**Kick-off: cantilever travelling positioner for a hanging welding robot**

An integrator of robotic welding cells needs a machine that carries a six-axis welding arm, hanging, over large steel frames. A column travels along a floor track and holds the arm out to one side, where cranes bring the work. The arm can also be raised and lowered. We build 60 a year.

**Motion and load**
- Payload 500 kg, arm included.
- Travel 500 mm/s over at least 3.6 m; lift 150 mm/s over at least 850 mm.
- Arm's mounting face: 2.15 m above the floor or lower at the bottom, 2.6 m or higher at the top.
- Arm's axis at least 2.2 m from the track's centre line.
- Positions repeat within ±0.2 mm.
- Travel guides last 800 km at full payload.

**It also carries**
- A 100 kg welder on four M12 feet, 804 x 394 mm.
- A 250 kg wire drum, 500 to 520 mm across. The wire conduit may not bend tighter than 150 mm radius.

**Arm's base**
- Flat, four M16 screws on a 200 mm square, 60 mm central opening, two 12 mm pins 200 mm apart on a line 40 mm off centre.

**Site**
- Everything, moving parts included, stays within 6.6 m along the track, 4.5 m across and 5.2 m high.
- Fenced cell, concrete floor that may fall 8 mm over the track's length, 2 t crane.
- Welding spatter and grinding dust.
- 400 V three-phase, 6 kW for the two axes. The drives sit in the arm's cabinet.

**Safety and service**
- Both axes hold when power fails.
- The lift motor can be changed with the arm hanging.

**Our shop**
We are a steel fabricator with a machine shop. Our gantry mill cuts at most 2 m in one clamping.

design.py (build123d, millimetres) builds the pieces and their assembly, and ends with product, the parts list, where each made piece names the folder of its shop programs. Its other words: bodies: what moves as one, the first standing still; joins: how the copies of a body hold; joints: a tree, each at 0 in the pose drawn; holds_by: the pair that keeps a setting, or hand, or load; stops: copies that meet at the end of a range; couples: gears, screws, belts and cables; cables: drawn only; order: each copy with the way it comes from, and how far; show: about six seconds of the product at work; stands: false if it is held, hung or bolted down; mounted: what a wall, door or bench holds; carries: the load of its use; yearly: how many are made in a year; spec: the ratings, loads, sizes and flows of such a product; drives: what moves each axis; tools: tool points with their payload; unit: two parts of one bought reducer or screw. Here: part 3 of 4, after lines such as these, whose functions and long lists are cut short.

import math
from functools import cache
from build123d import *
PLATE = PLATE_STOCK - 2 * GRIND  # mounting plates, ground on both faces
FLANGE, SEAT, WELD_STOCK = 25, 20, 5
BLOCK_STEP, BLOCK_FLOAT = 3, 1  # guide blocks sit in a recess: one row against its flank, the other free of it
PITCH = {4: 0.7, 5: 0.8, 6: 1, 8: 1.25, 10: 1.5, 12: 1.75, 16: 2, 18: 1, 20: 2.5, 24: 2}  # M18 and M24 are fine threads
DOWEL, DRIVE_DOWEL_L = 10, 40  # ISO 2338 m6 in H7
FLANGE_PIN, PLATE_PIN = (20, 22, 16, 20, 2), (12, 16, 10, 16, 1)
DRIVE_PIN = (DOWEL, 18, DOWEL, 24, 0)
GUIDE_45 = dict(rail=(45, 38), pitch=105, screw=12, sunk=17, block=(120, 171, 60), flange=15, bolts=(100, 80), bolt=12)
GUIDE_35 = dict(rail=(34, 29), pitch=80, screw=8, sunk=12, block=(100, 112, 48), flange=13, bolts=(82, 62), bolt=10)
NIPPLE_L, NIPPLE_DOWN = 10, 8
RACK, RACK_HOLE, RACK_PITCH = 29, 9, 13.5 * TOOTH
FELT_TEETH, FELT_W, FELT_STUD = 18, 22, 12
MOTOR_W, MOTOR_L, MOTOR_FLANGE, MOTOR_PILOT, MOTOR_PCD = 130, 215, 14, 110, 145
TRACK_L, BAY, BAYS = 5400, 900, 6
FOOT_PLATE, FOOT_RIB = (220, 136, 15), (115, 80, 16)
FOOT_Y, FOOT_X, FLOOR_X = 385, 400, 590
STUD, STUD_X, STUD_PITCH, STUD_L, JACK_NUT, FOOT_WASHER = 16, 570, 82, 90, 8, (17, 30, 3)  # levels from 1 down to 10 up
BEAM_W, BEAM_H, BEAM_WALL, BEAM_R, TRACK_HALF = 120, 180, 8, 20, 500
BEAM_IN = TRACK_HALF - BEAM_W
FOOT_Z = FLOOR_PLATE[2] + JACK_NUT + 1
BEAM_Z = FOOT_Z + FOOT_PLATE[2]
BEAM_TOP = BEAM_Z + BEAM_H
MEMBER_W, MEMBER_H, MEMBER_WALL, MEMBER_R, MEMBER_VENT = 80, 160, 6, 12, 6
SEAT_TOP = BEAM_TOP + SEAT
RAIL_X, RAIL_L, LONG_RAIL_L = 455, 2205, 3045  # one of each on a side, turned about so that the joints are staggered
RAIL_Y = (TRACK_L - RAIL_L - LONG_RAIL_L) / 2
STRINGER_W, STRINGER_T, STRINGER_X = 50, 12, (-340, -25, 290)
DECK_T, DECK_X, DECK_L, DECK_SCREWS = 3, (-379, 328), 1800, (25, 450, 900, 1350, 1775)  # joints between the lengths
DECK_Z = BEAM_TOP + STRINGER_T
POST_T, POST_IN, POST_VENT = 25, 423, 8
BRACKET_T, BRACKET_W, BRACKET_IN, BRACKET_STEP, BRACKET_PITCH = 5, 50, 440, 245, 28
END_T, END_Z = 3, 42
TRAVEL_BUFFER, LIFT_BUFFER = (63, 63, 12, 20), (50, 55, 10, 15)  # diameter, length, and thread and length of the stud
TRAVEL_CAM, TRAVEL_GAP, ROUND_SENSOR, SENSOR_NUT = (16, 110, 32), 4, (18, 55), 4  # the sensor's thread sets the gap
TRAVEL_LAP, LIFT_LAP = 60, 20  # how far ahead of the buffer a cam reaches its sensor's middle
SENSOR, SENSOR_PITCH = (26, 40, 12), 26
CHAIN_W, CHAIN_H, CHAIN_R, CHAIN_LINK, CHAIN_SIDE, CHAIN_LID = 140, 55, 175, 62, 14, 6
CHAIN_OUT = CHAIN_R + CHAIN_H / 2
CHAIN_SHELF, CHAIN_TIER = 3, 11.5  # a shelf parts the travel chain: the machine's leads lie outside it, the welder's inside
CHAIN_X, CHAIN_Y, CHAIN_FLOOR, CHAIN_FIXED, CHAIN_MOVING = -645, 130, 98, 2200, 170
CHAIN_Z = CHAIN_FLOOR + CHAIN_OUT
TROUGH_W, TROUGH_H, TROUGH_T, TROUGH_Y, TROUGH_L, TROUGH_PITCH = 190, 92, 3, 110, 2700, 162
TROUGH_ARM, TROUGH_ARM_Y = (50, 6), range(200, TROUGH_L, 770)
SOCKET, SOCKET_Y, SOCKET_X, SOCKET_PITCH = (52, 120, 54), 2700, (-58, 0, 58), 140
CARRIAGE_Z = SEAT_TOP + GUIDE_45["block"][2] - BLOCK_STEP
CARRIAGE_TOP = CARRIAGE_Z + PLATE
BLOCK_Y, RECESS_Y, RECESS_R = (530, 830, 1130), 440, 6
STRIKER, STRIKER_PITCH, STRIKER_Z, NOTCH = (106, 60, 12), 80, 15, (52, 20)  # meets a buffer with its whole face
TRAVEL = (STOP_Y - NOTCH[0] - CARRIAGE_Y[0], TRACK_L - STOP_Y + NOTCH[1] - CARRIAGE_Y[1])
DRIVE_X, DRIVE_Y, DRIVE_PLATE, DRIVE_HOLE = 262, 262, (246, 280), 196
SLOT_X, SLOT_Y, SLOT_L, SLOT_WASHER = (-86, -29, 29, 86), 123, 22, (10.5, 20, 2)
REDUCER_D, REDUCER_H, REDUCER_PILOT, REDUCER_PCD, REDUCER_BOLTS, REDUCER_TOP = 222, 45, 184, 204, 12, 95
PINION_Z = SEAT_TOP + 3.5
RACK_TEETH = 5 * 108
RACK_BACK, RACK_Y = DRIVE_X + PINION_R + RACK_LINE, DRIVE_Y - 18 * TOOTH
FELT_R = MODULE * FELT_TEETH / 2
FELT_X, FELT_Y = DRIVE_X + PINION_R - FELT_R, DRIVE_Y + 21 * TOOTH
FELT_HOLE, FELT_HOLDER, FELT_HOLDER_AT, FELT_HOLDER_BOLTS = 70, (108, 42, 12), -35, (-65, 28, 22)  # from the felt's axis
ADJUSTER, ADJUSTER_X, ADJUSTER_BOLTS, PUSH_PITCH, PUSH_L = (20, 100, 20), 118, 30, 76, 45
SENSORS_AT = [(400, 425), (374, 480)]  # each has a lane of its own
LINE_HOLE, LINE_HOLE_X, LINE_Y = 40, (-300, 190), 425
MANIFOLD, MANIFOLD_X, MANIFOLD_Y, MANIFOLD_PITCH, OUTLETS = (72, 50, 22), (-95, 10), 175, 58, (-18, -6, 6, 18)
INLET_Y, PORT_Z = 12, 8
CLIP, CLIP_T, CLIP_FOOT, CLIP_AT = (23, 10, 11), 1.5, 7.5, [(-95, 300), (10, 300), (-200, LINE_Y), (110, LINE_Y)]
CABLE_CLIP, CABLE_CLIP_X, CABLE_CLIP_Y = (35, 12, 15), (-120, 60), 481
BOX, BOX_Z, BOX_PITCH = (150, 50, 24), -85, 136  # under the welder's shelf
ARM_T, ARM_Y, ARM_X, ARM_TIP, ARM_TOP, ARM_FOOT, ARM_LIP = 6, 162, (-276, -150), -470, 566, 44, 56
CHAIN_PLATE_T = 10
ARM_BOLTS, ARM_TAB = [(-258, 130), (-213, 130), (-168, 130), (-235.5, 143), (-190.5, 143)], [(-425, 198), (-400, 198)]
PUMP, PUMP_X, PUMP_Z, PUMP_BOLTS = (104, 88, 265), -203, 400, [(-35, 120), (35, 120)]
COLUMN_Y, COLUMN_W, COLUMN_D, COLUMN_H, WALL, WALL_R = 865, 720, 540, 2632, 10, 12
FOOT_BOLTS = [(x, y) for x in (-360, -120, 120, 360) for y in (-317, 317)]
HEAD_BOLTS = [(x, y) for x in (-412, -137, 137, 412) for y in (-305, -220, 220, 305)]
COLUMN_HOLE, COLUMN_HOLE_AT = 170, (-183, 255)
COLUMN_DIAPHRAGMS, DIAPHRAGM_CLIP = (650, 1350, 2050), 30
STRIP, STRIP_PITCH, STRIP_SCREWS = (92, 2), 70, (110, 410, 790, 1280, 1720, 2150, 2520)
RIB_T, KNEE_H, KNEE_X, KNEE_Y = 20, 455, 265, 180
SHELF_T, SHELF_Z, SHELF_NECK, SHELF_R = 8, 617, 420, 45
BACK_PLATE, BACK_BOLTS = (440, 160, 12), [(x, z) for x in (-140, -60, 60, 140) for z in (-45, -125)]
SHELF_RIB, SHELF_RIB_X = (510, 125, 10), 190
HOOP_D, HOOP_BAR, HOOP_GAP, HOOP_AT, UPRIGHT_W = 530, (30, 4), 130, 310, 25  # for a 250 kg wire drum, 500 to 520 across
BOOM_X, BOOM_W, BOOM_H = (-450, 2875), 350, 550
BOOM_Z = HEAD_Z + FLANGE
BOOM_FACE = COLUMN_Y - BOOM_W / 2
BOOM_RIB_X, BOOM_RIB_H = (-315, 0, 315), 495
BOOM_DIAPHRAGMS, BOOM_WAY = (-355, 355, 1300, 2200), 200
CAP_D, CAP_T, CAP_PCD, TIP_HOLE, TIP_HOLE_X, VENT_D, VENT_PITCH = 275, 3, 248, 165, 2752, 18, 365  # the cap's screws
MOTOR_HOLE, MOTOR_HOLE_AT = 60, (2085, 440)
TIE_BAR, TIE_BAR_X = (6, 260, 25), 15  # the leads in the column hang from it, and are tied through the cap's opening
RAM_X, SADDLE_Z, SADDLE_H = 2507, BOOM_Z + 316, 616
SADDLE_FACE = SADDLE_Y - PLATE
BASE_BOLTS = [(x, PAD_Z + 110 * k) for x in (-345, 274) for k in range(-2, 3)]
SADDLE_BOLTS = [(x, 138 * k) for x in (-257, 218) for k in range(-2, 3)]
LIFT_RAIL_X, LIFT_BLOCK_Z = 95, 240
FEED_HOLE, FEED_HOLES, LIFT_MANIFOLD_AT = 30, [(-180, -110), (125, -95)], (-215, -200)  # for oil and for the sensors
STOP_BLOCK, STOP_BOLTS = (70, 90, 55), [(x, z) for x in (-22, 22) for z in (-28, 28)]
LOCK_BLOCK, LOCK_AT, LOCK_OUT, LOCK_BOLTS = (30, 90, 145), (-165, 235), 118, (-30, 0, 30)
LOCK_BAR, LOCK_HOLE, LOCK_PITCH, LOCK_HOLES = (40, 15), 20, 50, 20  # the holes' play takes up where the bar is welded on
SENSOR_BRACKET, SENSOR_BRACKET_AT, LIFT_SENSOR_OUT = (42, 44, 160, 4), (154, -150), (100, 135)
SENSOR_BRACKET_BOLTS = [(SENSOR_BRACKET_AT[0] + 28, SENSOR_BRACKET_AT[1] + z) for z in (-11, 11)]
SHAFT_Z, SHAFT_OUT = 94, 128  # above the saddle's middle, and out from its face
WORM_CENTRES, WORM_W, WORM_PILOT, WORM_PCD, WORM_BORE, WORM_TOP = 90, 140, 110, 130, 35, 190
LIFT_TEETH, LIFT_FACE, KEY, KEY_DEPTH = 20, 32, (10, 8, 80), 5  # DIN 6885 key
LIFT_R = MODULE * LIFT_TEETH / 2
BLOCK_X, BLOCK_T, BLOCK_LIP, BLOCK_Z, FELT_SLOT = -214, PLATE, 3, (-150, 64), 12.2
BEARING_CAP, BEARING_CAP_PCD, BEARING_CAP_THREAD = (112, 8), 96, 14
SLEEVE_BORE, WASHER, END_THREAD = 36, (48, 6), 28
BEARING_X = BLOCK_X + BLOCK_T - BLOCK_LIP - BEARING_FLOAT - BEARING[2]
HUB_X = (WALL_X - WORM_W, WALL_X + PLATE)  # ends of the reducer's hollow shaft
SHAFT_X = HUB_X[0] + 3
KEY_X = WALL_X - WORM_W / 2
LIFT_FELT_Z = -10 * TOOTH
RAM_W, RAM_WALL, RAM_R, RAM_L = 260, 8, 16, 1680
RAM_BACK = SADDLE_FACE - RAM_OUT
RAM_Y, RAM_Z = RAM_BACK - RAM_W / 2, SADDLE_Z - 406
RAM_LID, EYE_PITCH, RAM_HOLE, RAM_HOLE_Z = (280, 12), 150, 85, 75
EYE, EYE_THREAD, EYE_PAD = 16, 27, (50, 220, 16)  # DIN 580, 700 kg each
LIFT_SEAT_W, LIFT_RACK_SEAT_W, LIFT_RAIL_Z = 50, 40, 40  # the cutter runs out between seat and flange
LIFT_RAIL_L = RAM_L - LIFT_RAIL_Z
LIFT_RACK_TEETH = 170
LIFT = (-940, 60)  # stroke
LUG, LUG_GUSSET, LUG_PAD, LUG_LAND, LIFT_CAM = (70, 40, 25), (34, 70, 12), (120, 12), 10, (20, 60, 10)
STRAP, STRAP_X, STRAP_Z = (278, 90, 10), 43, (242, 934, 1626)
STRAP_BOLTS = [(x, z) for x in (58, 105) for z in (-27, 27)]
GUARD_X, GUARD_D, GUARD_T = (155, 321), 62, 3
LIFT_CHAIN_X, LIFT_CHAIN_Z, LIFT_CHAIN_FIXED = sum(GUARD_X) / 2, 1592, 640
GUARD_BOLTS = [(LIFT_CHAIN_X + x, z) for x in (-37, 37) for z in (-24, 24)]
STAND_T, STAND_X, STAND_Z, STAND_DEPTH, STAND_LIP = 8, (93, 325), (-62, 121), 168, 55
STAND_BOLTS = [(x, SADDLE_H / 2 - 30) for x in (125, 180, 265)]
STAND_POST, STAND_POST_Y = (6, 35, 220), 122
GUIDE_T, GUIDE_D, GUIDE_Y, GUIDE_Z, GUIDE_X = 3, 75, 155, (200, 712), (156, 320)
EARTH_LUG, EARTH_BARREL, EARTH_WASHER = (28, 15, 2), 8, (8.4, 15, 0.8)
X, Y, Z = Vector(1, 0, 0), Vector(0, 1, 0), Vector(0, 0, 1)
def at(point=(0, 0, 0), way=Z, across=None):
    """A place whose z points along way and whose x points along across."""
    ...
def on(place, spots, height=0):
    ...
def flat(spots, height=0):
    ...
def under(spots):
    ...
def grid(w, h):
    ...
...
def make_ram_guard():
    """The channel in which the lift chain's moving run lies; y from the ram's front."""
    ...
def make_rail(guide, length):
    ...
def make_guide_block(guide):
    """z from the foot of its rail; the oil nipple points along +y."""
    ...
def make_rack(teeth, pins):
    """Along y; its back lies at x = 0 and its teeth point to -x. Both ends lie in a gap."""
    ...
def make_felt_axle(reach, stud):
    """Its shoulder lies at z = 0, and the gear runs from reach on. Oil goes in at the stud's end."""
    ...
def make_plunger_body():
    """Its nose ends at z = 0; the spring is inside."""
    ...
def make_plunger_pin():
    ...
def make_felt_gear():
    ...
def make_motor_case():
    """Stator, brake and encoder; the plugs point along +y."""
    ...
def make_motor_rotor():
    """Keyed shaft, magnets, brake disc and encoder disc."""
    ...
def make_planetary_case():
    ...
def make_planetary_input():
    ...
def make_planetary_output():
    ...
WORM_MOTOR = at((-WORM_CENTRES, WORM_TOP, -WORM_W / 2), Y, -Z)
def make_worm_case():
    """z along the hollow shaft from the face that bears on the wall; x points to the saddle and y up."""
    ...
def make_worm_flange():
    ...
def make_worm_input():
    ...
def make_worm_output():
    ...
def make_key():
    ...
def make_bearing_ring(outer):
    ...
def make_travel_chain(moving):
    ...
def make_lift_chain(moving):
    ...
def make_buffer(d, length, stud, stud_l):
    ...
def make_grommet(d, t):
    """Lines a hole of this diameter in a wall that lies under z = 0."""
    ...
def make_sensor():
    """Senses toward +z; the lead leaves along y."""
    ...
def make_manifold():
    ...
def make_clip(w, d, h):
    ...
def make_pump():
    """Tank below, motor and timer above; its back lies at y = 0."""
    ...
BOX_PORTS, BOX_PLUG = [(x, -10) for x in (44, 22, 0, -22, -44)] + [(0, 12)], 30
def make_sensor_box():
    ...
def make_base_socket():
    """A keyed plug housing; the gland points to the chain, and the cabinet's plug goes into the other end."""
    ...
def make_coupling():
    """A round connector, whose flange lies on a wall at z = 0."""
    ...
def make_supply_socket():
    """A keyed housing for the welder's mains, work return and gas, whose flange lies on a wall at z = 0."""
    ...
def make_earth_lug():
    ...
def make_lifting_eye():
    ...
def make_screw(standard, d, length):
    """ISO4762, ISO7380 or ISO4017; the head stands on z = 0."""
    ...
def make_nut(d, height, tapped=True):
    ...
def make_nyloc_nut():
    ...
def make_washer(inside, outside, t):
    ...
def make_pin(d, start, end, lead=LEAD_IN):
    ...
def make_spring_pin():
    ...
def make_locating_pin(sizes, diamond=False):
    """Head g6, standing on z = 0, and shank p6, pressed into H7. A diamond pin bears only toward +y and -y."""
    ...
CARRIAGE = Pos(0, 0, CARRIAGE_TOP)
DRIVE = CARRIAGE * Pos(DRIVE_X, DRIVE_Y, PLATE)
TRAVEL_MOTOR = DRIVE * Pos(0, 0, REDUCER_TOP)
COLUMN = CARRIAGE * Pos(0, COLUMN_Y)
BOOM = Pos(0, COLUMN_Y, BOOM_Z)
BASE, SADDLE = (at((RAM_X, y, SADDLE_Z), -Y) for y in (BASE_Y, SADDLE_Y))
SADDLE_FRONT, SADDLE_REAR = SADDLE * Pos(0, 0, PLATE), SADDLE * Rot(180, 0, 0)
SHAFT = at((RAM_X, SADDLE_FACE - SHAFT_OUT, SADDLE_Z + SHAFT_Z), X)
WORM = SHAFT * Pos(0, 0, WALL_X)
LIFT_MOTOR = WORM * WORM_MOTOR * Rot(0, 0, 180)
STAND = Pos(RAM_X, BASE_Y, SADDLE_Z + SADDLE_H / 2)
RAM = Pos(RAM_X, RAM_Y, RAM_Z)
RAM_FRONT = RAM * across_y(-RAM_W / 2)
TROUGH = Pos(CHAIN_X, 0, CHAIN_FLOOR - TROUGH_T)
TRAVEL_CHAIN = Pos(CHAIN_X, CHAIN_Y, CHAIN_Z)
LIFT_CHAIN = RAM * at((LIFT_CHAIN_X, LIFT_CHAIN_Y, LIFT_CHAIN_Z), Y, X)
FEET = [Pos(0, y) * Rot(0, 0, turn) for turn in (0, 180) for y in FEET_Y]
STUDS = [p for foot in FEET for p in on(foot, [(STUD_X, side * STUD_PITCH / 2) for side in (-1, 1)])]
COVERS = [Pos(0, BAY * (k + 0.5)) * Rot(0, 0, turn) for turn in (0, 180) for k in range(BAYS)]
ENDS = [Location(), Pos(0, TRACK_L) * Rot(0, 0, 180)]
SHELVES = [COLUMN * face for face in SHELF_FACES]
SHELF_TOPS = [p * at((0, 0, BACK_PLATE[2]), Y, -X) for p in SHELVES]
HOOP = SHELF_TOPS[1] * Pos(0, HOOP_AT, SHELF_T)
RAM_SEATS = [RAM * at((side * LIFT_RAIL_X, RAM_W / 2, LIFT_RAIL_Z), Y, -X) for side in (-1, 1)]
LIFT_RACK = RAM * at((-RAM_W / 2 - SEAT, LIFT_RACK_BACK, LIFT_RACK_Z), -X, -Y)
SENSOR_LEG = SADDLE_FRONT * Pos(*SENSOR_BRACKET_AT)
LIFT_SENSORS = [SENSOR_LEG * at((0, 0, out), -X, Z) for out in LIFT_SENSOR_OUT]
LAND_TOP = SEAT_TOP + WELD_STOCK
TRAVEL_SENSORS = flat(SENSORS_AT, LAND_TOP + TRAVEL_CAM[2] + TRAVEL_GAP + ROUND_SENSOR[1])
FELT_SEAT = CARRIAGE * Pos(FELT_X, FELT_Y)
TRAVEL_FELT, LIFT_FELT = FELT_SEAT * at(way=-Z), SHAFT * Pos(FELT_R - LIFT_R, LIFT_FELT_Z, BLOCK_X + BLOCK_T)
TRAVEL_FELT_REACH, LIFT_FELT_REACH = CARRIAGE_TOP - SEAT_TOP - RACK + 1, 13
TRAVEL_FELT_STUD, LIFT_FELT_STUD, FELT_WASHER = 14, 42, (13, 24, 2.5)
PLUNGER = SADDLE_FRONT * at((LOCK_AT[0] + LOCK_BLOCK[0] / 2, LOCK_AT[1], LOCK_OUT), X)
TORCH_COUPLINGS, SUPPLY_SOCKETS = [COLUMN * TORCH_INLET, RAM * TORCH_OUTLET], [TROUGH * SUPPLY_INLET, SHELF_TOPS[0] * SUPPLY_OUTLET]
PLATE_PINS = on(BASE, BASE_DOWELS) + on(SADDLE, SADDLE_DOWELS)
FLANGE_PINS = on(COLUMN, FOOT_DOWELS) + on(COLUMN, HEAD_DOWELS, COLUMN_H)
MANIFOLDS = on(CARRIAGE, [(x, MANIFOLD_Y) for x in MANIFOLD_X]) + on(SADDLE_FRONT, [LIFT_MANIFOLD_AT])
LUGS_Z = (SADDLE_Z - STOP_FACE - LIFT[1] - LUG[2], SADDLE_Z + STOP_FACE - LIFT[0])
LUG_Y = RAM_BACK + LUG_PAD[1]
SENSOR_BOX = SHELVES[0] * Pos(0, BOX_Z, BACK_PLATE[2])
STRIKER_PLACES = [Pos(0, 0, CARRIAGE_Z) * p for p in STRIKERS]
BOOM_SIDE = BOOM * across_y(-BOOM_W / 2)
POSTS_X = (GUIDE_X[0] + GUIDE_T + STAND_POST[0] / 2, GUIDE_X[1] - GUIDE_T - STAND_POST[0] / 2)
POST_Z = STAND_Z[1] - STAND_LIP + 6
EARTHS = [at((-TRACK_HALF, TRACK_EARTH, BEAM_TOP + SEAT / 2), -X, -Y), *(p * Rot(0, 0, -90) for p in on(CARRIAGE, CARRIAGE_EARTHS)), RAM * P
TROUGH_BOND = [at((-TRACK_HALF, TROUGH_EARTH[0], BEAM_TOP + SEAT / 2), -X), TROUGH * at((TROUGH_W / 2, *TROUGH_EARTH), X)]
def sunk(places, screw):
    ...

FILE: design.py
def from_behind(spots):
    return on(SADDLE_REAR, [(x, -z) for x, z in spots])


PLACES = {
    "Floor plate": [p * Pos(FLOOR_X, 0) for p in FEET],
    "Levelling stud": [p * Pos(0, 0, STUD_L) for p in STUDS],
    "Jack nut": [p * Pos(0, 0, FOOT_Z - JACK_NUT) for p in STUDS],
    "Foot washer": [p * Pos(0, 0, BEAM_Z) for p in STUDS],
    "Foot nut": [p * Pos(0, 0, BEAM_Z + FOOT_WASHER[2]) for p in STUDS],
    "Foot plate": [p * Pos(FOOT_X, 0, FOOT_Z) for p in FEET],
    "Foot rib": [p * at((TRACK_HALF, FOOT_RIB[2] / 2, BEAM_Z), -Y) for p in FEET],
    "Track beam": [at((side * (TRACK_HALF - BEAM_W / 2), POST_T, BEAM_Z + BEAM_H / 2), Y, side * X) for side in (1, -1)],
    "Beam diaphragm": [p * at((TRACK_HALF - BEAM_W / 2, 0, BEAM_Z + BEAM_H / 2), -Y) for p in FEET],
    "Beam back": [at((side * BEAM_IN, 0, BEAM_Z + BEAM_H / 2), side * X, -side * Z) for side in (1, -1)],
    "Cross member": [at((-BEAM_IN, y, BEAM_TOP - MEMBER_H / 2), X) for y in FEET_Y],
    "End member": [p * at((-BEAM_IN, MEMBER_W / 2, BEAM_TOP - MEMBER_H / 2), X) for p in ENDS],
    **{name: [Pos(-RAIL_X, 0, BEAM_TOP)] for name in ("Near rail seat", "Rail seat", "Far rail seat")},
    **{name: [Pos(RAIL_X, 0, BEAM_TOP)] for name in ("Near rack seat", "Rack seat", "Far rack seat")},
    "Deck stringer": [Pos(x, 0, BEAM_TOP) for x in STRINGER_X],
    "Stop post": [Pos(0, y) * Rot(0, 0, turn) for turn in (0, 180) for y in (POST_T / 2, TRACK_L - POST_T / 2)],
    "Travel cam": [Pos(x, y + end + way * (TRAVEL_CAM[1] / 2 - TRAVEL_LAP), LAND_TOP) for (x, y), end, way in zip(SENSORS_AT, TRAVEL, (-1, 1))],
    "Trough arm": [at((-TRACK_HALF, y, CHAIN_FLOOR - TROUGH_T), -X, Y) for y in TROUGH_ARM_Y],
    "Travel rail": [Pos(-RAIL_X, RAIL_Y, SEAT_TOP), Pos(RAIL_X, RAIL_Y + LONG_RAIL_L, SEAT_TOP)],
    "Long travel rail": [Pos(RAIL_X, RAIL_Y, SEAT_TOP), Pos(-RAIL_X, RAIL_Y + RAIL_L, SEAT_TOP)],
    "Travel rail screw": flat([(side * RAIL_X, y) for y in RAIL_SCREW_Y for side in (-1, 1)], SEAT_TOP + GUIDE_45["rail"][1] - GUIDE_45["sunk"]),
    "Travel rack": [Pos(RACK_BACK, RACK_Y, SEAT_TOP)],
    "Travel rack screw": sunk(flat(RACK_SCREWS, SEAT_TOP + RACK), 8),
    "Travel rack pin": flat(RACK_PINS, SEAT_TOP + RACK),
    "Travel buffer": [p * at((side * RAIL_X, POST_T, CARRIAGE_Z + STRIKER_Z), Y) for p in ENDS for side in (-1, 1)],
    "Deck sheet": [Pos(0, y, DECK_Z) for y in range(0, TRACK_L, DECK_L)],
    "Deck screw": flat([(x, y) for x in STRINGER_X for y in DECK_SCREW_Y], DECK_Z + DECK_T),
    "Cover bracket": [Pos(0, y) * Rot(0, 0, turn) for turn in (0, 180) for y in JOINTS_Y],
    "Bracket screw": [at((side * (TRACK_HALF + BRACKET_T), y, BEAM_TOP + SEAT / 2), side * X) for side in (-1, 1) for y in BRACKET_SCREW_Y],
    "Edge cover": COVERS,
    "Cover screw": [cover * p for cover in COVERS for side in (-1, 1) for p in cover_holes(side * (BAY - POST_T) / 2)],
    "End cover": [p * across_y(0) for p in ENDS],
    "End cover screw": [q for p in ENDS for q in on(p * across_y(0), END_SCREWS, END_T)],
    "Trough": [TROUGH],
    "Trough screw": on(TROUGH, TROUGH_SCREWS, TROUGH_T),
    "Base socket": on(TROUGH, [(x, SOCKET_Y) for x in SOCKET_X], TROUGH_T),
    "Base socket screw": on(TROUGH, SOCKET_SCREWS, TROUGH_T + 5),
    "Base socket nut": [TROUGH * p for p in under(SOCKET_SCREWS)],
    "Supply inlet": SUPPLY_SOCKETS[:1],
    "Inlet screw": on(SUPPLY_SOCKETS[0], SUPPLY_SCREWS, 4),
    "Inlet nut": [SUPPLY_SOCKETS[0] * Pos(0, 0, -TROUGH_T) * p for p in under(SUPPLY_SCREWS)],
    "Travel chain": [TRAVEL_CHAIN],
    "Trough chain screw": sunk([TRAVEL_CHAIN * p for p in TROUGH_CHAIN_SCREWS], 5),
    "Trough chain nut": [TROUGH * p for p in under(chain_holes(CHAIN_Y + CHAIN_FIXED, -1))],

    "Travel block": [Pos(x, y, SEAT_TOP) * Rot(0, 0, 0 if y == BLOCK_Y[0] else 180) for x, y in BLOCKS_AT],
    "Carriage plate": [Pos(0, 0, CARRIAGE_Z)],
    "Travel block screw": on(CARRIAGE, BLOCK_SCREWS),
    "Travel sensor": TRAVEL_SENSORS,
    "Sensor nut": on(CARRIAGE, SENSORS_AT),
    "Striker": STRIKER_PLACES,
    "Striker screw": [q for p in STRIKER_PLACES for q in on(p, STRIKER_HOLES, STRIKER[2])],
    "Felt holder": [FELT_SEAT],
    "Felt holder screw": on(FELT_SEAT, FELT_HOLDER_HOLES, FELT_HOLDER[2]),
    "Travel felt axle": [TRAVEL_FELT],
    "Travel felt gear": [TRAVEL_FELT * Pos(0, 0, TRAVEL_FELT_REACH)],
    "Drive plate": [DRIVE * Pos(0, 0, -PLATE)],
    "Slot washer": on(DRIVE, SLOTS),
    "Drive plate screw": on(DRIVE, SLOTS, SLOT_WASHER[2]),
    "Planetary case": [DRIVE],
    "Planetary input": [TRAVEL_MOTOR],
    "Planetary output": [DRIVE],
    "Planetary screw": sunk(on(DRIVE, REDUCER_SCREWS, REDUCER_H), 8),
    "Travel pinion": [Pos(DRIVE_X, DRIVE_Y, PINION_Z)],
    "Pinion screw": sunk([at((x, y, PINION_Z), -Z) for x, y in shifted(PINION_SCREWS, DRIVE_X, DRIVE_Y)], 10),
    "Servo case": [TRAVEL_MOTOR, LIFT_MOTOR],
    "Servo rotor": [TRAVEL_MOTOR, LIFT_MOTOR],
    "Servo screw": [q for p in (TRAVEL_MOTOR, LIFT_MOTOR) for q in on(p, MOTOR_SCREWS, MOTOR_FLANGE)],
    "Adjuster": on(CARRIAGE, [(ADJUSTER_X, DRIVE_Y)]),
    "Adjuster screw": on(CARRIAGE, ADJUSTER_SCREWS, ADJUSTER[2]),

    "Push screw": [CARRIAGE * at((DRIVE_X - DRIVE_PLATE[0] / 2 - PUSH_L, DRIVE_Y + side * PUSH_PITCH / 2, ADJUSTER[2] / 2), -X) for side in (-1, 1)],
    "Lock nut": [CARRIAGE * at((ADJUSTER_X - ADJUSTER[0] / 2, DRIVE_Y + side * PUSH_PITCH / 2, ADJUSTER[2] / 2), -X) for side in (-1, 1)],
    "Manifold": MANIFOLDS,
    "Manifold screw": [q for p in MANIFOLDS for q in on(p, MANIFOLD_HOLES, MANIFOLD[2] - 8)],
    "Line clip": [CARRIAGE * p for p in CLIPS],
    "Cable clip": [CARRIAGE * p for p in CABLE_CLIPS],
    "Clip screw": [CARRIAGE * p * Pos(0, 0, CLIP_T) for p in CLIP_SCREWS],
    "Sensor box": [SENSOR_BOX],
    "Box screw": on(SHELVES[0], BOX_SCREWS, BACK_PLATE[2] + 6),
    "Chain arm": [CARRIAGE],
    "Chain arm screw": on(CARRIAGE, ARM_BOLTS, ARM_T),
    "Chain plate": [Pos(CHAIN_X, 0, CHAIN_Z + CHAIN_R - CHAIN_H / 2)],
    "Chain plate screw": flat(ARM_TAB, ARM_TOP + CHAIN_PLATE_T),
    "Travel chain bend": [TRAVEL_CHAIN],
    "Arm chain screw": sunk([TRAVEL_CHAIN * p for p in ARM_CHAIN_SCREWS], 5),
    "Oil pump": [Pos(PUMP_X, ARM_Y + ARM_T, PUMP_Z)],
    "Pump screw": on(across_y(ARM_Y), shifted(PUMP_BOLTS, PUMP_X, PUMP_Z)),

    "Column foot": [COLUMN],
    "Column rear": [COLUMN],
    "Column front": [COLUMN],
    "Column diaphragm": [COLUMN * Pos(0, 0, z) for z in COLUMN_DIAPHRAGMS],
    "Column head": [COLUMN * Pos(0, 0, COLUMN_H - FLANGE)],
    "Side knee": [COLUMN * Rot(0, 0, turn) * at((x - RIB_T / 2, -COLUMN_D / 2, COLUMN_H - FLANGE), X, -Y) for turn in (0, 180) for x in (-KNEE_X, KNEE_X)],
    "Front knee": [COLUMN * Rot(0, 0, turn) * at((COLUMN_W / 2, y - RIB_T / 2, COLUMN_H - FLANGE), Y, X) for turn in (0, 180) for y in (-KNEE_Y, KNEE_Y)],
    "Foot screw": on(COLUMN, FOOT_BOLTS, FLANGE),
    "Flange dowel": FLANGE_PINS[::2],
    "Flange diamond pin": FLANGE_PINS[1::2],
    "Column grommet": on(COLUMN * across_y(-COLUMN_D / 2), [COLUMN_HOLE_AT]),
    "Torch inlet": TORCH_COUPLINGS[:1],
    "Torch inlet screw": on(TORCH_COUPLINGS[0], COUPLING_SCREWS, 4),
    "Column strip": [COLUMN * across_y(-COLUMN_D / 2)],
    "Strip screw": on(COLUMN * across_y(-COLUMN_D / 2), STRIP_HOLES, STRIP[1]),
    "Shelf back": SHELVES,
    "Shelf screw": [q for p in SHELVES for q in on(p, BACK_BOLTS, BACK_PLATE[2])],
    "Shelf rib": [p * at((side * SHELF_RIB_X - SHELF_RIB[2] / 2, 0, 0), X) for p in SHELF_TOPS for side in (-1, 1)],
    "Welder shelf": SHELF_TOPS[:1],
    "Supply outlet": SUPPLY_SOCKETS[1:],
    "Outlet screw": on(SUPPLY_SOCKETS[1], SUPPLY_SCREWS, 4),
    "Outlet nut": [SUPPLY_SOCKETS[1] * Pos(0, 0, -SHELF_T) * p for p in under(SUPPLY_SCREWS)],
    "Drum shelf": SHELF_TOPS[1:],
    "Hoop": [HOOP, HOOP * Pos(0, 0, HOOP_BAR[0] + HOOP_GAP)],
    "Hoop upright": [HOOP * Rot(0, 0, 90 * k) * Pos((HOOP_D + HOOP_BAR[1]) / 2, 0, HOOP_BAR[0]) for k in range(4)],

    "Boom flange": [BOOM * Pos(0, 0, -FLANGE)],
    "Head screw": on(BOOM, HEAD_BOLTS),
    "Boom shell": [BOOM],
    "Boom back": [BOOM * across_y(BOOM_W / 2)],
    "Boom end": [BOOM * at((x, 0, BOOM_H / 2), X) for x in (BOOM_X[0], BOOM_X[1] - WALL)],
    "Boom diaphragm": [BOOM * at((x - WALL / 2, 0, BOOM_H / 2), X) for x in BOOM_DIAPHRAGMS],
    "Boom rib": [BOOM * Rot(0, 0, turn) * at((x - RIB_T / 2, BOOM_W / 2, 0), X) for turn in (0, 180) for x in BOOM_RIB_X],
    "Inner pad": [BASE * Pos(0, 0, -SEAT)],
    "Outer pad": [BASE * Pos(0, 0, -SEAT)],
    "Tie bar": [BOOM * Pos(TIE_BAR_X, 0, WALL)],
    "Tip grommet": [BOOM * Pos(TIP_HOLE_X, 0, BOOM_H)],
    "Motor grommet": on(BOOM_SIDE, [MOTOR_HOLE_AT]),
    "Feed grommet": on(BOOM_SIDE, shifted(FEED_HOLES, RAM_X, SADDLE_Z - BOOM_Z)),
    "Boom cap": [BOOM * Pos(0, 0, BOOM_H)],
    "Cap screw": on(BOOM, CAP_SCREWS, BOOM_H + CAP_T),

    "Base plate": [BASE],
    "Base plate screw": sunk(on(BASE, BASE_BOLTS, PLATE), 12),
    "Saddle": [SADDLE],
    "Saddle screw": sunk(on(SADDLE_FRONT, SADDLE_BOLTS), 12),
    "Plate dowel": PLATE_PINS[::2],
    "Plate diamond pin": [p * Rot(0, 0, 90) for p in PLATE_PINS[1::2]],
    "Drive dowel": on(SADDLE, DRIVE_PINS[::2], 0.5),
    "Drive diamond pin": [p * Rot(0, 0, 90) for p in on(SADDLE_FRONT, DRIVE_PINS[1::2])],
    "Lift block": [RAM_SEATS[x > 0] * Pos(0, SADDLE_Z - RAM_Z - LIFT_RAIL_Z + z, SEAT) * Rot(0, 0, 180 * (z > 0)) for x, z in LIFT_BLOCKS_AT],
    "Lift block screw": sunk(from_behind(LIFT_BLOCK_SCREWS), 10),
    "Reducer wall": [WORM],
    "Wall screw": sunk(from_behind(WALL_SCREWS), 10),
    "Worm case": [WORM],
    "Worm flange": [WORM * WORM_MOTOR],
    "Worm input": [LIFT_MOTOR],
    "Worm output": [WORM],
    "Worm screw": on(WORM, WORM_SCREWS, PLATE),
    "Bearing block": [SHAFT * Pos(0, 0, BLOCK_X)],
    "Bearing block screw": sunk(from_behind(BEARING_BLOCK_SCREWS), 10),
    "Bearing outer ring": [SHAFT * Pos(0, 0, BEARING_X)],
    "Bearing inner ring": [SHAFT * Pos(0, 0, BEARING_X)],
    "Bearing cap": [SHAFT * Pos(0, 0, BLOCK_X - BEARING_CAP[1])],
    "Bearing cap screw": [SHAFT * at((u, v, BLOCK_X - BEARING_CAP[1]), -Z) for u, v in BEARING_CAP_SCREWS],
    "Pinion shaft": [SHAFT * Pos(0, 0, SHAFT_X)],
    "Shaft sleeve": [SHAFT * Pos(0, 0, HUB_X[1])],
    "Shaft key": [SHAFT * at((WORM_BORE / 2 - KEY_DEPTH, 0, KEY_X), X, Z)],
    "End washer": [SHAFT * at((0, 0, HUB_X[0]), -Z)],
    "End screw": [SHAFT * at((0, 0, HUB_X[0] - WASHER[1]), -Z)],
    "Lift felt axle": [LIFT_FELT],
    "Lift felt gear": [LIFT_FELT * Pos(0, 0, LIFT_FELT_REACH)],
    "Felt washer": [LIFT_FELT * at((0, 0, -BLOCK_T), -Z)],
    "Felt nut": [LIFT_FELT * at((0, 0, -BLOCK_T - FELT_WASHER[2]), -Z)],
    "Lock block": on(SADDLE_FRONT, [LOCK_AT]),
    "Lock block screw": sunk(from_behind(LOCK_SCREWS), 10),
    "Plunger body": [PLUNGER],
    "Plunger pin": [PLUNGER],
    "Stop block": [SADDLE_FRONT],
    "Stop block screw": sunk(from_behind(STOP_BOLTS), 10),
    "Lift buffer": [SADDLE_FRONT * at((0, side * STOP_BLOCK[1] / 2, STOP_BLOCK[2] / 2), side * Y) for side in (-1, 1)],
    "Sensor bracket": [SENSOR_LEG],
    "Sensor bracket screw": on(SADDLE_FRONT, SENSOR_BRACKET_BOLTS, SENSOR_BRACKET[3]),
    "Lift sensor": LIFT_SENSORS,
    "Lift sensor screw": sunk([q for p in LIFT_SENSORS for q in on(p, SENSOR_HOLES, SENSOR[2])], 4),
    "Stand bracket": [STAND],
    "Stand screw": [BASE * at((x, z, -STAND_T), -Z) for x, z in STAND_BOLTS],
    "Stand post": [STAND * Pos(x, STAND_POST_Y, POST_Z) for x in POSTS_X],
    "Stand arm": [STAND * at((POSTS_X[0], STAND_T, POST_Z + STAND_POST[1] / 2), Y)],
    "Stand tie": [STAND * at((POSTS_X[0] + STAND_POST[0] / 2, STAND_POST_Y, POST_Z + 12), X, Z)],
    "Chain guide": [STAND],
    "Chain hanger": [STAND * Pos(LIFT_CHAIN_X, 0, CHAIN_END)],
    "Lift chain": [LIFT_CHAIN],
    "Hanger chain screw": sunk([LIFT_CHAIN * p for p in HANGER_CHAIN_SCREWS], 5),
    "Hanger chain nut": on(LIFT_CHAIN, chain_holes(LIFT_CHAIN_FIXED, -1), CHAIN_OUT + GUIDE_T),

    "Ram tube": [RAM],
    "Ram flange": [RAM * Pos(0, 0, -FLANGE)],
    "Ram lid": [RAM * Pos(0, 0, RAM_L)],
    "Eye pad": [RAM * Pos(0, 0, RAM_L - EYE_PAD[2])],
    "Lifting eye": on(RAM, EYES, RAM_L + RAM_LID[1]),
    "Lift rail seat": RAM_SEATS,
    "Lift rail": [p * Pos(0, 0, SEAT) for p in RAM_SEATS],
    "Lift rail screw": [p * Pos(0, z, SEAT + GUIDE_35["rail"][1] - GUIDE_35["sunk"]) for p in RAM_SEATS for z in rail_holes(GUIDE_35, LIFT_RAIL_L)],
    "Lift rack seat": [LIFT_RACK * Pos(-RACK_HOLE, 0, -SEAT)],
    "Lift rack": [LIFT_RACK],
    "Lift rack screw": sunk(on(LIFT_RACK, [(-RACK_HOLE, z) for z in rack_holes(LIFT_RACK_TEETH)], RACK), 8),
    "Lift rack pin": on(LIFT_RACK, [(-RACK_HOLE, z) for z in LIFT_RACK_PIN_Y], RACK),
    "Lock bar": [at((RAM_X - RAM_W / 2, SADDLE_FACE - LOCK_OUT, SADDLE_Z + LOCK_AT[1] - LOCK_PITCH), -X, -Y)],
    "Lug pad": [at((RAM_X, RAM_BACK, face + way * (LUG_PAD[0] / 2 - LUG_LAND)), Y) for face, way in ((LUGS_Z[0] + LUG[2], -1), (LUGS_Z[1], 1))],
    "Stop lug": [Pos(RAM_X, LUG_Y, z) for z in LUGS_Z],
    "Lug gusset": [at((RAM_X, LUG_Y, LUGS_Z[0]), -X, Y), at((RAM_X, LUG_Y, LUGS_Z[1] + LUG[2]), X, Y)],
    "Ram grommet": [RAM * at((RAM_W / 2, 0, RAM_HOLE_Z), X)],
    "Lift cam": [at((RAM_X + (RAM_W + LIFT_CAM[2]) / 2, SADDLE_FACE - out, SADDLE_Z + SENSOR_BRACKET_AT[1] - end + z), Z, Y) for out, end, z in zip(LIFT_SENSOR_OUT, LIFT, (-LIFT_LAP, LIFT_LAP - LIFT_CAM[1]))],
    "Guard strap": on(RAM_FRONT, [(0, z) for z in STRAP_Z]),
    "Strap screw": on(RAM_FRONT, [p for z in STRAP_Z for p in shifted(STRAP_BOLTS, 0, z)], STRAP[2]),
    "Ram guard": [RAM * Pos(0, -RAM_W / 2)],
    "Guard screw": [RAM * at((x, GUARD_T - RAM_W / 2, z), Y) for strap in STRAP_Z for x, z in shifted(GUARD_BOLTS, 0, strap)],
    "Lift chain end": [LIFT_CHAIN],
    "Guard chain screw": sunk([LIFT_CHAIN * p for p in GUARD_CHAIN_SCREWS], 5),
    "Arm socket": [RAM * ARM_SOCKET],
    "Torch outlet": TORCH_COUPLINGS[1:],
    "Arm socket screw": [q for p in (RAM * ARM_SOCKET, TORCH_COUPLINGS[1]) for q in on(p, COUPLING_SCREWS, 4)],

    "Earth lug": EARTHS + TROUGH_BOND,
    "Earth washer": [p * Pos(0, 0, EARTH_LUG[2]) for p in EARTHS + TROUGH_BOND],
    "Earth screw": [p * Pos(0, 0, EARTH_LUG[2] + EARTH_WASHER[2]) for p in EARTHS + TROUGH_BOND],
    "Earth nut": [TROUGH_BOND[1] * at((0, 0, -TROUGH_T), -Z)],
}

# These screws clamp less than their diameter and stretch too little to stay tight, so they are bought with a locking patch
PATCHED = (
    "Deck screw", "Bracket screw", "Cover screw", "End cover screw", "Trough screw", "Clip screw", "Chain arm screw", "Strip screw", "Cap screw",
    "Base plate screw", "Saddle screw", "End screw", "Sensor bracket screw", "Guard screw", "Arm socket screw", "Torch inlet screw",
)
# The others go in with medium threadlocker, but for the earth screws and those with a lock nut. Socket screws are class 12.9.
# Standard, thread and length of each screw
SCREWS = {
    "Travel rail screw": ("ISO4762", 12, 35), "Travel rack screw": ("ISO4762", 8, 35), "Deck screw": ("ISO7380", 5, 12),
    "Bracket screw": ("ISO7380", 6, 16), "Cover screw": ("ISO7380", 5, 8), "End cover screw": ("ISO7380", 5, 10),
    "Trough screw": ("ISO7380", 5, 10), "Base socket screw": ("ISO4762", 5, 16), "Trough chain screw": ("ISO4762", 5, 60),
    "Travel block screw": ("ISO4762", 12, 35), "Striker screw": ("ISO4762", 8, 25), "Drive plate screw": ("ISO4762", 10, 45),
    "Planetary screw": ("ISO4762", 8, 55), "Pinion screw": ("ISO4762", 10, 65), "Servo screw": ("ISO4762", 8, 30),
    "Adjuster screw": ("ISO4762", 8, 35), "Push screw": ("ISO4017", 8, PUSH_L), "Manifold screw": ("ISO4762", 5, 20),
    "Clip screw": ("ISO7380", 5, 10), "Box screw": ("ISO4762", 5, 16), "Chain arm screw": ("ISO7380", 8, 20),
    "Chain plate screw": ("ISO7380", 6, 16), "Arm chain screw": ("ISO4762", 5, 55), "Pump screw": ("ISO7380", 6, 16),
    "Foot screw": ("ISO4762", 20, 45), "Strip screw": ("ISO7380", 5, 10), "Shelf screw": ("ISO4762", 10, 25),
    "Head screw": ("ISO4762", 20, 45), "Cap screw": ("ISO7380", 5, 12), "Base plate screw": ("ISO4762", 12, 25),
    "Saddle screw": ("ISO4762", 12, 30), "Lift block screw": ("ISO4762", 10, 20), "Wall screw": ("ISO4762", 10, 30),
    "Worm screw": ("ISO4762", 10, 40), "Bearing block screw": ("ISO4762", 10, 30), "Bearing cap screw": ("ISO4762", 6, 20),
    "End screw": ("ISO4762", 12, 30), "Stop block screw": ("ISO4762", 10, 30), "Sensor bracket screw": ("ISO7380", 5, 12),
    "Lift sensor screw": ("ISO4762", 4, 12), "Stand screw": ("ISO4762", 8, 25), "Hanger chain screw": ("ISO4762", 5, 60),
    "Lift rail screw": ("ISO4762", 8, 30), "Lift rack screw": ("ISO4762", 8, 35), "Strap screw": ("ISO7380", 8, 20),
    "Guard screw": ("ISO7380", 5, 12), "Guard chain screw": ("ISO4762", 5, 65), "Arm socket screw": ("ISO4762", 6, 12),
    "Earth screw": ("ISO4017", 8, 16), "Felt holder screw": ("ISO4762", 5, 20), "Lock block screw": ("ISO4762", 10, 30),
    "Inlet screw": ("ISO4762", 5, 16), "Outlet screw": ("ISO4762", 5, 20), "Torch inlet screw": ("ISO4762", 6, 12),
}


def placed(name, piece=None):
    piece = piece or make_screw(*SCREWS[name])
    return [place * piece for place in PLACES[name]]


if __name__ == "__main__":
    assembly = Compound(children=[
        *placed("Floor plate", make_floor_plate()),  # Floor plate
        *placed("Levelling stud", make_pin(STUD, -STUD_L, 0)),  # Levelling stud
        *placed("Jack nut", make_nut(STUD, JACK_NUT)),  # Jack nut
        *placed("Foot washer", make_washer(*FOOT_WASHER)),  # Foot washer
        *placed("Foot nut", make_nut(STUD, 14.8)),  # Foot nut
        *placed("Foot plate", make_foot_plate()),  # Foot plate
        *placed("Foot rib", make_foot_rib()),  # Foot rib
        *placed("Track beam", make_track_beam()),  # Track beam
        *placed("Beam diaphragm", make_beam_diaphragm()),  # Beam diaphragm
        *placed("Beam back", make_beam_back()),  # Beam back
        *placed("Cross member", make_cross_member()),  # Cross member
        *placed("End member", make_end_member()),  # End member
        *placed("Near rail seat", make_near_rail_seat()),  # Near rail seat
        *placed("Rail seat", make_rail_seat()),  # Rail seat
        *placed("Far rail seat", make_far_rail_seat()),  # Far rail seat
        *placed("Near rack seat", make_near_rack_seat()),  # Near rack seat
        *placed("Rack seat", make_rack_seat()),  # Rack seat
        *placed("Far rack seat", make_far_rack_seat()),  # Far rack seat
        *placed("Deck stringer", make_deck_stringer()),  # Deck stringer
        *placed("Stop post", make_stop_post()),  # Stop post
        *placed("Travel cam", make_travel_cam()),  # Travel cam
        *placed("Trough arm", make_trough_arm()),  # Trough arm
        *placed("Travel rail", make_rail(GUIDE_45, RAIL_L)),  # Travel rail
        *placed("Long travel rail", make_rail(GUIDE_45, LONG_RAIL_L)),  # Long travel rail
        *placed("Travel rail screw"),  # Travel rail screw
        *placed("Travel rack", make_rack(RACK_TEETH, RACK_PIN_Y)),  # Travel rack
        *placed("Travel rack screw"),  # Travel rack screw
        *placed("Travel rack pin", make_spring_pin()),  # Travel rack pin
        *placed("Travel buffer", make_buffer(*TRAVEL_BUFFER)),  # Travel buffer
        *placed("Deck sheet", make_deck_sheet()),  # Deck sheet
        *placed("Deck screw"),  # Deck screw
        *placed("Cover bracket", make_cover_bracket()),  # Cover bracket
        *placed("Bracket screw"),  # Bracket screw
        *placed("Edge cover", make_edge_cover()),  # Edge cover
        *placed("Cover screw"),  # Cover screw
        *placed("End cover", make_end_cover()),  # End cover
        *placed("End cover screw"),  # End cover screw
        *placed("Trough", make_trough()),  # Trough
        *placed("Trough screw"),  # Trough screw
        *placed("Base socket", make_base_socket()),  # Base socket
        *placed("Base socket screw"),  # Base socket screw
        *placed("Base socket nut", make_nyloc_nut()),  # Base socket nut
        *placed("Supply inlet", make_supply_socket()),  # Supply inlet
        *placed("Inlet screw"),  # Inlet screw
        *placed("Inlet nut", make_nyloc_nut()),  # Inlet nut
        *placed("Travel chain", make_travel_chain(moving=False)),  # Travel chain
        *placed("Trough chain screw"),  # Trough chain screw
        *placed("Trough chain nut", make_nyloc_nut()),  # Trough chain nut
        *placed("Travel block", make_guide_block(GUIDE_45)),  # Travel block
        *placed("Carriage plate", make_carriage_plate()),  # Carriage plate
        *placed("Travel block screw"),  # Travel block screw
        *placed("Travel sensor", make_pin(ROUND_SENSOR[0], -ROUND_SENSOR[1], 0)),  # Travel sensor
        *placed("Sensor nut", make_nut(ROUND_SENSOR[0], SENSOR_NUT)),  # Sensor nut
        *placed("Striker", make_striker()),  # Striker
        *placed("Striker screw"),  # Striker screw
        *placed("Felt holder", make_felt_holder()),  # Felt holder
        *placed("Felt holder screw"),  # Felt holder screw
        *placed("Travel felt axle", make_felt_axle(TRAVEL_FELT_REACH, TRAVEL_FELT_STUD)),  # Travel felt axle
        *placed("Travel felt gear", make_felt_gear()),  # Travel felt gear
        *placed("Drive plate", make_drive_plate()),  # Drive plate
        *placed("Slot washer", make_washer(*SLOT_WASHER)),  # Slot washer
        *placed("Drive plate screw"),  # Drive plate screw
        *placed("Planetary case", make_planetary_case()),  # Planetary case
        *placed("Planetary input", make_planetary_input()),  # Planetary input
        *placed("Planetary output", make_planetary_output()),  # Planetary output
        *placed("Planetary screw"),  # Planetary screw
        *placed("Travel pinion", make_travel_pinion()),  # Travel pinion
        *placed("Pinion screw"),  # Pinion screw
        *placed("Servo case", make_motor_case()),  # Servo case
        *placed("Servo rotor", make_motor_rotor()),  # Servo rotor
        *placed("Servo screw"),  # Servo screw
        *placed("Adjuster", make_adjuster()),  # Adjuster
        *placed("Adjuster screw"),  # Adjuster screw
        *placed("Push screw"),  # Push screw
        *placed("Lock nut", make_nut(8, 4)),  # Lock nut
        *placed("Manifold", make_manifold()),  # Manifold
        *placed("Manifold screw"),  # Manifold screw
        *placed("Line clip", make_clip(*CLIP)),  # Line clip
        *placed("Cable clip", make_clip(*CABLE_CLIP)),  # Cable clip
        *placed("Clip screw"),  # Clip screw
        *placed("Sensor box", make_sensor_box()),  # Sensor box
        *placed("Box screw"),  # Box screw
        *placed("Chain arm", make_chain_arm()),  # Chain arm
        *placed("Chain arm screw"),  # Chain arm screw
        *placed("Chain plate", make_chain_plate()),  # Chain plate
        *placed("Chain plate screw"),  # Chain plate screw
        *placed("Travel chain bend", make_travel_chain(moving=True)),  # Travel chain bend
        *placed("Arm chain screw"),  # Arm chain screw
        *placed("Oil pump", make_pump()),  # Oil pump
        *placed("Pump screw"),  # Pump screw
        *placed("Column foot", make_column_foot()),  # Column foot
        *placed("Column rear", make_column_rear()),  # Column rear
        *placed("Column front", make_column_front()),  # Column front
        *placed("Column diaphragm", make_column_diaphragm()),  # Column diaphragm
        *placed("Column head", make_column_head()),  # Column head
        *placed("Side knee", make_side_knee()),  # Side knee
        *placed("Front knee", make_front_knee()),  # Front knee
        *placed("Foot screw"),  # Foot screw
        *placed("Flange dowel", make_locating_pin(FLANGE_PIN)),  # Flange dowel
        *placed("Flange diamond pin", make_locating_pin(FLANGE_PIN, diamond=True)),  # Flange diamond pin
        *placed("Column grommet", make_grommet(COLUMN_HOLE, WALL)),  # Column grommet
        *placed("Torch inlet", make_coupling()),  # Torch inlet
        *placed("Torch inlet screw"),  # Torch inlet screw
        *placed("Column strip", make_column_strip()),  # Column strip
        *placed("Strip screw"),  # Strip screw
        *placed("Shelf back", make_shelf_back()),  # Shelf back
        *placed("Shelf screw"),  # Shelf screw
        *placed("Shelf rib", make_shelf_rib()),  # Shelf rib
        *placed("Welder shelf", make_welder_shelf()),  # Welder shelf
        *placed("Supply outlet", make_supply_socket()),  # Supply outlet
        *placed("Outlet screw"),  # Outlet screw
        *placed("Outlet nut", make_nyloc_nut()),  # Outlet nut
        *placed("Drum shelf", make_drum_shelf()),  # Drum shelf
        *placed("Hoop", make_hoop()),  # Hoop
        *placed("Hoop upright", make_hoop_upright()),  # Hoop upright
        *placed("Boom flange", make_boom_flange()),  # Boom flange
        *placed("Head screw"),  # Head screw
        *placed("Boom shell", make_boom_shell()),  # Boom shell
        *placed("Boom back", make_boom_back()),  # Boom back
        *placed("Boom end", make_boom_end()),  # Boom end
        *placed("Boom diaphragm", make_boom_diaphragm()),  # Boom diaphragm
        *placed("Boom rib", make_boom_rib()),  # Boom rib
        *placed("Inner pad", make_inner_pad()),  # Inner pad
        *placed("Outer pad", make_outer_pad()),  # Outer pad
        *placed("Tie bar", make_tie_bar()),  # Tie bar
        *placed("Tip grommet", make_grommet(TIP_HOLE, WALL)),  # Tip grommet
        *placed("Motor grommet", make_grommet(MOTOR_HOLE, WALL)),  # Motor grommet
        *placed("Feed grommet", make_grommet(FEED_HOLE, WALL)),  # Feed grommet
        *placed("Boom cap", make_boom_cap()),  # Boom cap
        *placed("Cap screw"),  # Cap screw
        *placed("Base plate", make_base_plate()),  # Base plate
        *placed("Base plate screw"),  # Base plate screw
        *placed("Saddle", make_saddle()),  # Saddle
        *placed("Saddle screw"),  # Saddle screw
        *placed("Plate dowel", make_locating_pin(PLATE_PIN)),  # Plate dowel
        *placed("Plate diamond pin", make_locating_pin(PLATE_PIN, diamond=True)),  # Plate diamond pin
        *placed("Drive dowel", make_pin(DOWEL, 0, DRIVE_DOWEL_L)),  # Drive dowel
        *placed("Drive diamond pin", make_locating_pin(DRIVE_PIN, diamond=True)),  # Drive diamond pin
        *placed("Lift block", make_guide_block(GUIDE_35)),  # Lift block
        *placed("Lift block screw"),  # Lift block screw
        *placed("Reducer wall", make_reducer_wall()),  # Reducer wall
        *placed("Wall screw"),  # Wall screw
        *placed("Worm case", make_worm_case()),  # Worm case
        *placed("Worm flange", make_worm_flange()),  # Worm flange
        *placed("Worm input", make_worm_input()),  # Worm input
        *placed("Worm output", make_worm_output()),  # Worm output
        *placed("Worm screw"),  # Worm screw
        *placed("Bearing block", make_bearing_block()),  # Bearing block
        *placed("Bearing block screw"),  # Bearing block screw
        *placed("Bearing outer ring", make_bearing_ring(True)),  # Bearing outer ring
        *placed("Bearing inner ring", make_bearing_ring(False)),  # Bearing inner ring
        *placed("Bearing cap", make_bearing_cap()),  # Bearing cap
        *placed("Bearing cap screw"),  # Bearing cap screw
        *placed("Pinion shaft", make_pinion_shaft()),  # Pinion shaft
        *placed("Shaft sleeve", make_shaft_sleeve()),  # Shaft sleeve
        *placed("Shaft key", make_key()),  # Shaft key
        *placed("End washer", make_end_washer()),  # End washer
        *placed("End screw"),  # End screw
        *placed("Lift felt axle", make_felt_axle(LIFT_FELT_REACH, LIFT_FELT_STUD)),  # Lift felt axle
        *placed("Lift felt gear", make_felt_gear()),  # Lift felt gear

        *placed("Felt washer", make_washer(*FELT_WASHER)),  # Felt washer
        *placed("Felt nut", make_nut(FELT_STUD, 10.8)),  # Felt nut
        *placed("Lock block", make_lock_block()),  # Lock block
        *placed("Lock block screw"),  # Lock block screw
        *placed("Plunger body", make_plunger_body()),  # Plunger body
        *placed("Plunger pin", make_plunger_pin()),  # Plunger pin
        *placed("Stop block", make_stop_block()),  # Stop block
        *placed("Stop block screw"),  # Stop block screw
        *placed("Lift buffer", make_buffer(*LIFT_BUFFER)),  # Lift buffer
        *placed("Sensor bracket", make_sensor_bracket()),  # Sensor bracket
        *placed("Sensor bracket screw"),  # Sensor bracket screw
        *placed("Lift sensor", make_sensor()),  # Lift sensor
        *placed("Lift sensor screw"),  # Lift sensor screw
        *placed("Stand bracket", make_stand_bracket()),  # Stand bracket
        *placed("Stand screw"),  # Stand screw
        *placed("Stand post", make_stand_post()),  # Stand post
        *placed("Stand arm", make_stand_arm()),  # Stand arm
        *placed("Stand tie", make_stand_tie()),  # Stand tie
        *placed("Chain guide", make_chain_guide()),  # Chain guide
        *placed("Chain hanger", make_chain_hanger()),  # Chain hanger
        *placed("Lift chain", make_lift_chain(moving=False)),  # Lift chain
        *placed("Hanger chain screw"),  # Hanger chain screw
        *placed("Hanger chain nut", make_nyloc_nut()),  # Hanger chain nut
        *placed("Ram tube", make_ram_tube()),  # Ram tube
        *placed("Ram flange", make_ram_flange()),  # Ram flange
        *placed("Ram lid", make_ram_lid()),  # Ram lid
        *placed("Eye pad", make_eye_pad()),  # Eye pad
        *placed("Lifting eye", make_lifting_eye()),  # Lifting eye
        *placed("Lift rail seat", make_lift_rail_seat()),  # Lift rail seat
        *placed("Lift rail", make_rail(GUIDE_35, LIFT_RAIL_L)),  # Lift rail
        *placed("Lift rail screw"),  # Lift rail screw
        *placed("Lift rack seat", make_lift_rack_seat()),  # Lift rack seat
        *placed("Lift rack", make_rack(LIFT_RACK_TEETH, LIFT_RACK_PIN_Y)),  # Lift rack
        *placed("Lift rack screw"),  # Lift rack screw
        *placed("Lift rack pin", make_spring_pin()),  # Lift rack pin
        *placed("Lock bar", make_lock_bar()),  # Lock bar
        *placed("Lug pad", make_lug_pad()),  # Lug pad
        *placed("Stop lug", make_stop_lug()),  # Stop lug
        *placed("Lug gusset", make_lug_gusset()),  # Lug gusset
        *placed("Ram grommet", make_grommet(RAM_HOLE, RAM_WALL)),  # Ram grommet
        *placed("Lift cam", make_lift_cam()),  # Lift cam
        *placed("Guard strap", make_guard_strap()),  # Guard strap
        *placed("Strap screw"),  # Strap screw
        *placed("Ram guard", make_ram_guard()),  # Ram guard
        *placed("Guard screw"),  # Guard screw
        *placed("Lift chain end", make_lift_chain(moving=True)),  # Lift chain end
        *placed("Guard chain screw"),  # Guard chain screw
        *placed("Arm socket", make_coupling()),  # Arm socket
        *placed("Torch outlet", make_coupling()),  # Torch outlet
        *placed("Arm socket screw"),  # Arm socket screw
        *placed("Earth lug", make_earth_lug()),  # Earth lug
        *placed("Earth washer", make_washer(*EARTH_WASHER)),  # Earth washer
        *placed("Earth screw"),  # Earth screw
        *placed("Earth nut", make_nut(8, 6.8)),  # Earth nut
    ])


# ---- The product: pieces, joins, order of assembly and cables
def every(*names):
    return [f"{name}-{k + 1}" for name in names for k in range(len(PLACES[name]))]


def some(name, *numbers):
    return [f"{name}-{k}" for k in numbers]


def made(material, finish, *names):
    return {name: {"folder": name.lower().replace(" ", "_"), "material": material, "finish": finish} for name in names}


def bought(what, material, finish, grams, threads=None):
    return {"bought": what, "material": material, "finish": finish, "grams": grams} | ({"threads": threads} if threads else {})


def locating_pin(shape, sizes, grams):
    d, length, shank_d, shank, _ = sizes
    return bought(f"hardened {shape} locating pin with tapered nose, head {d} g6 x {length}, shank {shank_d} p6 x {shank}", "steel", "steel", grams)


def threads(places, d, depth, male=False):
    return [{"male": male, "d": d, "pitch": PITCH[d], "from": list(p.position), "to": list((p * Pos(0, 0, -depth)).position)} for p in places]


def block_threads(guide):
    return threads(flat(grid(*guide["bolts"]), guide["block"][2]), guide["bolt"], guide["flange"])


def welds(these, those):
    return [[a, b, "weld"] for a in these for b in those]


def paired(these, those, how="weld"):
    return [[a, b, how] for a, b in zip(these, those)]


def put(copies, way=Z, travel=100):
    return {"put": every(copies) if isinstance(copies, str) else copies, "from": list(way), "travel": travel}


def group(name, way, travel, *steps):
    return [{"group": name, "steps": list(steps)}, put([f"@{name}"], way, travel)]


def driven(*names):
    """Screws, pins and nuts go in along their own axes: one step for each direction."""
    ways = {}
    for name in names:
        for copy in every(name) if name in PLACES else [name]:
            piece, _, number = copy.rpartition("-")
            way = tuple(round(v) for v in Plane(PLACES[piece][int(number) - 1]).z_dir)
            ways.setdefault((piece, way), []).append(copy)
    return [put(copies, way, SCREWS[piece][2] + 20 if piece in SCREWS else 30 if "chain nut" in piece else 80) for (piece, way), copies in ways.items()]


def route(body, d, *corners, radius=0):
    """Points of a lead that runs straight from corner to corner. It bends at radius if it has one, else at 3.3 diameters or more."""
    points = [Vector(c) for c in corners]
    ways = [(b - a).normalized() for a, b in zip(points, points[1:])]
    legs = [(b - a).length for a, b in zip(points, points[1:])]
    spots = [(points[0], ways[0])]
    for k, (corner, before, after) in enumerate(zip(points[1:], ways, ways[1:])):
        turn = math.tan(math.radians(before.get_angle(after)) / 2)
        back = radius * turn or max(3.3 * d * turn, min((8 if d > 15 else 4) * d * turn, 0.4 * legs[k], 0.4 * legs[k + 1]))
        spots += [(corner - before * back, before), (corner + after * back, after)]
    spots.append((points[-1], ways[-1]))
    return [[body, [round(v, 1) for v in p], [round(v, 3) for v in way]] for p, way in spots]


def chain_loop(place, x, tier=0):
    """A lead's way round the bend of a chain."""
    turns = [place * Rot(180 - 45 * k, 0, 0) * Pos(x, 0, CHAIN_R + tier) for k in range(5)]
    return [["carriage", [round(v, 1) for v in p.position], [round(v, 3) for v in Plane(p).y_dir]] for p in turns]


def off_chain(x):
    """The y at which the lead of this lane turns toward the column."""
    return 440 - 1.5 * x


def to_carriage(x, d, start, *corners, tier=CHAIN_TIER, turn=None):
    """From these first corners through the travel chain, on to y = turn, then by the other corners. x is the lead's lane in the chain."""
    low, high = CHAIN_Z - CHAIN_R - tier, CHAIN_Z + CHAIN_R + tier
    lower = route("track", d, *start, (CHAIN_X + x, CHAIN_Y + CHAIN_FIXED + 60, low), (CHAIN_X + x, CHAIN_Y + CHAIN_FIXED, low))
    upper = route("carriage", d, (CHAIN_X + x, CHAIN_Y + CHAIN_MOVING, high), (CHAIN_X + x, turn or off_chain(x), high), *corners)
    return lower + chain_loop(TRAVEL_CHAIN, x, tier) + upper


def from_base(socket, gland, x, d, *corners):
    port = Vector(CHAIN_X + SOCKET_X[socket] + gland, SOCKET_Y - SOCKET[1] / 2 - 4, CHAIN_Z - CHAIN_R)
    return to_carriage(x, d, (port, port - 60 * Y), *corners)


def up_the_column(x, lane, rise=0):
    """Corners from in front of the hole in the column's foot to the root of the boom."""
    y, z = COLUMN_Y + lane, ENTRY_Z + rise
    return (ENTRY_X + x, off_chain(x), z), (ENTRY_X + x, 740 - rise, z), (ENTRY_X + x + 40, 760 - rise, 720), (0, y, 900), (0, y, BOOM_MIDDLE)


def lead(d, finish, through):
    return {"d": d, "finish": finish, "through": through}


def on_saddle(x, z, out=PORT_Z):
    return (RAM_X + x, SADDLE_FACE - out, SADDLE_Z + z)


def to_saddle(lane, hole, dz, out):
    """Corners along the boom and out through one of the saddle's holes."""
    x, y, z = on_saddle(FEED_HOLES[hole][0], FEED_HOLES[hole][1] + dz, out)
    return (BOOM_DIAPHRAGMS[-1] + 30, COLUMN_Y + lane, BOOM_MIDDLE), (x, COLUMN_Y + lane, z + 10), (x, BOOM_FACE + 50, z), (x, y, z)


def travel_oil(side, k):
    """From a manifold's outlet down through the carriage plate to a block; the fourth line feeds the felt gear from above."""
    x, z, low = MANIFOLD_X[side > 0], CARRIAGE_TOP + PORT_Z, CARRIAGE_Z + BLOCK_STEP - NIPPLE_DOWN
    order = 3 - k if side > 0 else k
    lane, drop, rail = 5 * order - 7.5, LINE_HOLE_X[side > 0] + side * (10 - 6 * k), side * RAIL_X
    across = LINE_Y - side * lane
    top = [(x + OUTLETS[order], MANIFOLD_Y + MANIFOLD[1] / 2 + NIPPLE_L, z), (x + OUTLETS[order], 225, z), (x + lane, 275, z), (x + lane, across, z)]
    if k == len(BLOCK_Y):
        stud = CARRIAGE_TOP + TRAVEL_FELT_STUD
        return lead(4, "black plastic", route("carriage", 4, *top, (drop - 40, across, z), (drop + 20, across, stud + 30), (FELT_X, FELT_Y, stud + 30), (FELT_X, FELT_Y, stud)))
    way = -1 if k else 1
    nipple = BLOCK_Y[k] + way * (GUIDE_45["block"][1] / 2 + NIPPLE_L)
    y = nipple + way * 35
    return lead(4, "steel", route("carriage", 4, *top, (drop, across, z), (drop, across, low), (drop, y, low), (rail, y, low), (rail, nipple, low)))


def lift_oil(k):
    x, z = LIFT_MANIFOLD_AT[0] + OUTLETS[3 - k], LIFT_MANIFOLD_AT[1] + MANIFOLD[1] / 2 + NIPPLE_L
    across, nipple = z + 20 + 6 * k, LIFT_BLOCK_Z - GUIDE_35["block"][1] / 2 - NIPPLE_L
    rail, out = LIFT_RAIL_X * (1 if k in (1, 2) else -1), NIPPLE_DOWN - BLOCK_STEP
    return lead(4, "steel", route("carriage", 4, on_saddle(x, z), on_saddle(x, across), on_saddle(rail, across, out), on_saddle(rail, nipple if k > 1 else -nipple, out)))


def lift_oil_main(x=8, lane=-48, rise=-36):
    """A hose from the pump's second outlet to the lift's manifold, and a line from that manifold's far end to the felt gear."""
    (left, right), z = (LIFT_MANIFOLD_AT[0] + side * (MANIFOLD[0] / 2 + NIPPLE_L) for side in (-1, 1)), LIFT_MANIFOLD_AT[1] + INLET_Y
    outlet, axle = (ENTRY_X + x, ARM_Y + ARM_T + PUMP[1], ENTRY_Z + rise), (SHAFT_Z + LIFT_FELT_Z, SHAFT_OUT + LIFT_R - FELT_R)
    hose = route("carriage", 6, outlet, *up_the_column(x, lane, rise)[1:], *to_saddle(lane, 0, 0, PORT_Z), on_saddle(left - 30, FEED_HOLES[0][1]), on_saddle(left - 30, z), on_saddle(left, z))
    stud = BLOCK_X + BLOCK_T - LIFT_FELT_STUD
    felt = route("carriage", 4, on_saddle(right, z), on_saddle(right + 15, z), on_saddle(right + 15, z, 45), on_saddle(stud - 25, z + 40, 60), on_saddle(stud - 25, *axle), on_saddle(stud, *axle))
    return lead(6, "black plastic", hose), lead(4, "black plastic", felt)


def from_box(k):
    """Corners from a port of the sensor box, the last being its trunk, out under the shelf's rib."""
    port = (SENSOR_BOX * Pos(*BOX_PORTS[k], BOX[2] + BOX_PLUG)).position
    x, low = port.X - (100 if k == 5 else 75), SHELF_Z - SHELF_RIB[1] - 30 - 7 * k
    return port, (x, port.Y, port.Z), (x, port.Y, low), (x, COLUMN_Y - COLUMN_D / 2 - 36 - 8 * (k % 5), low)
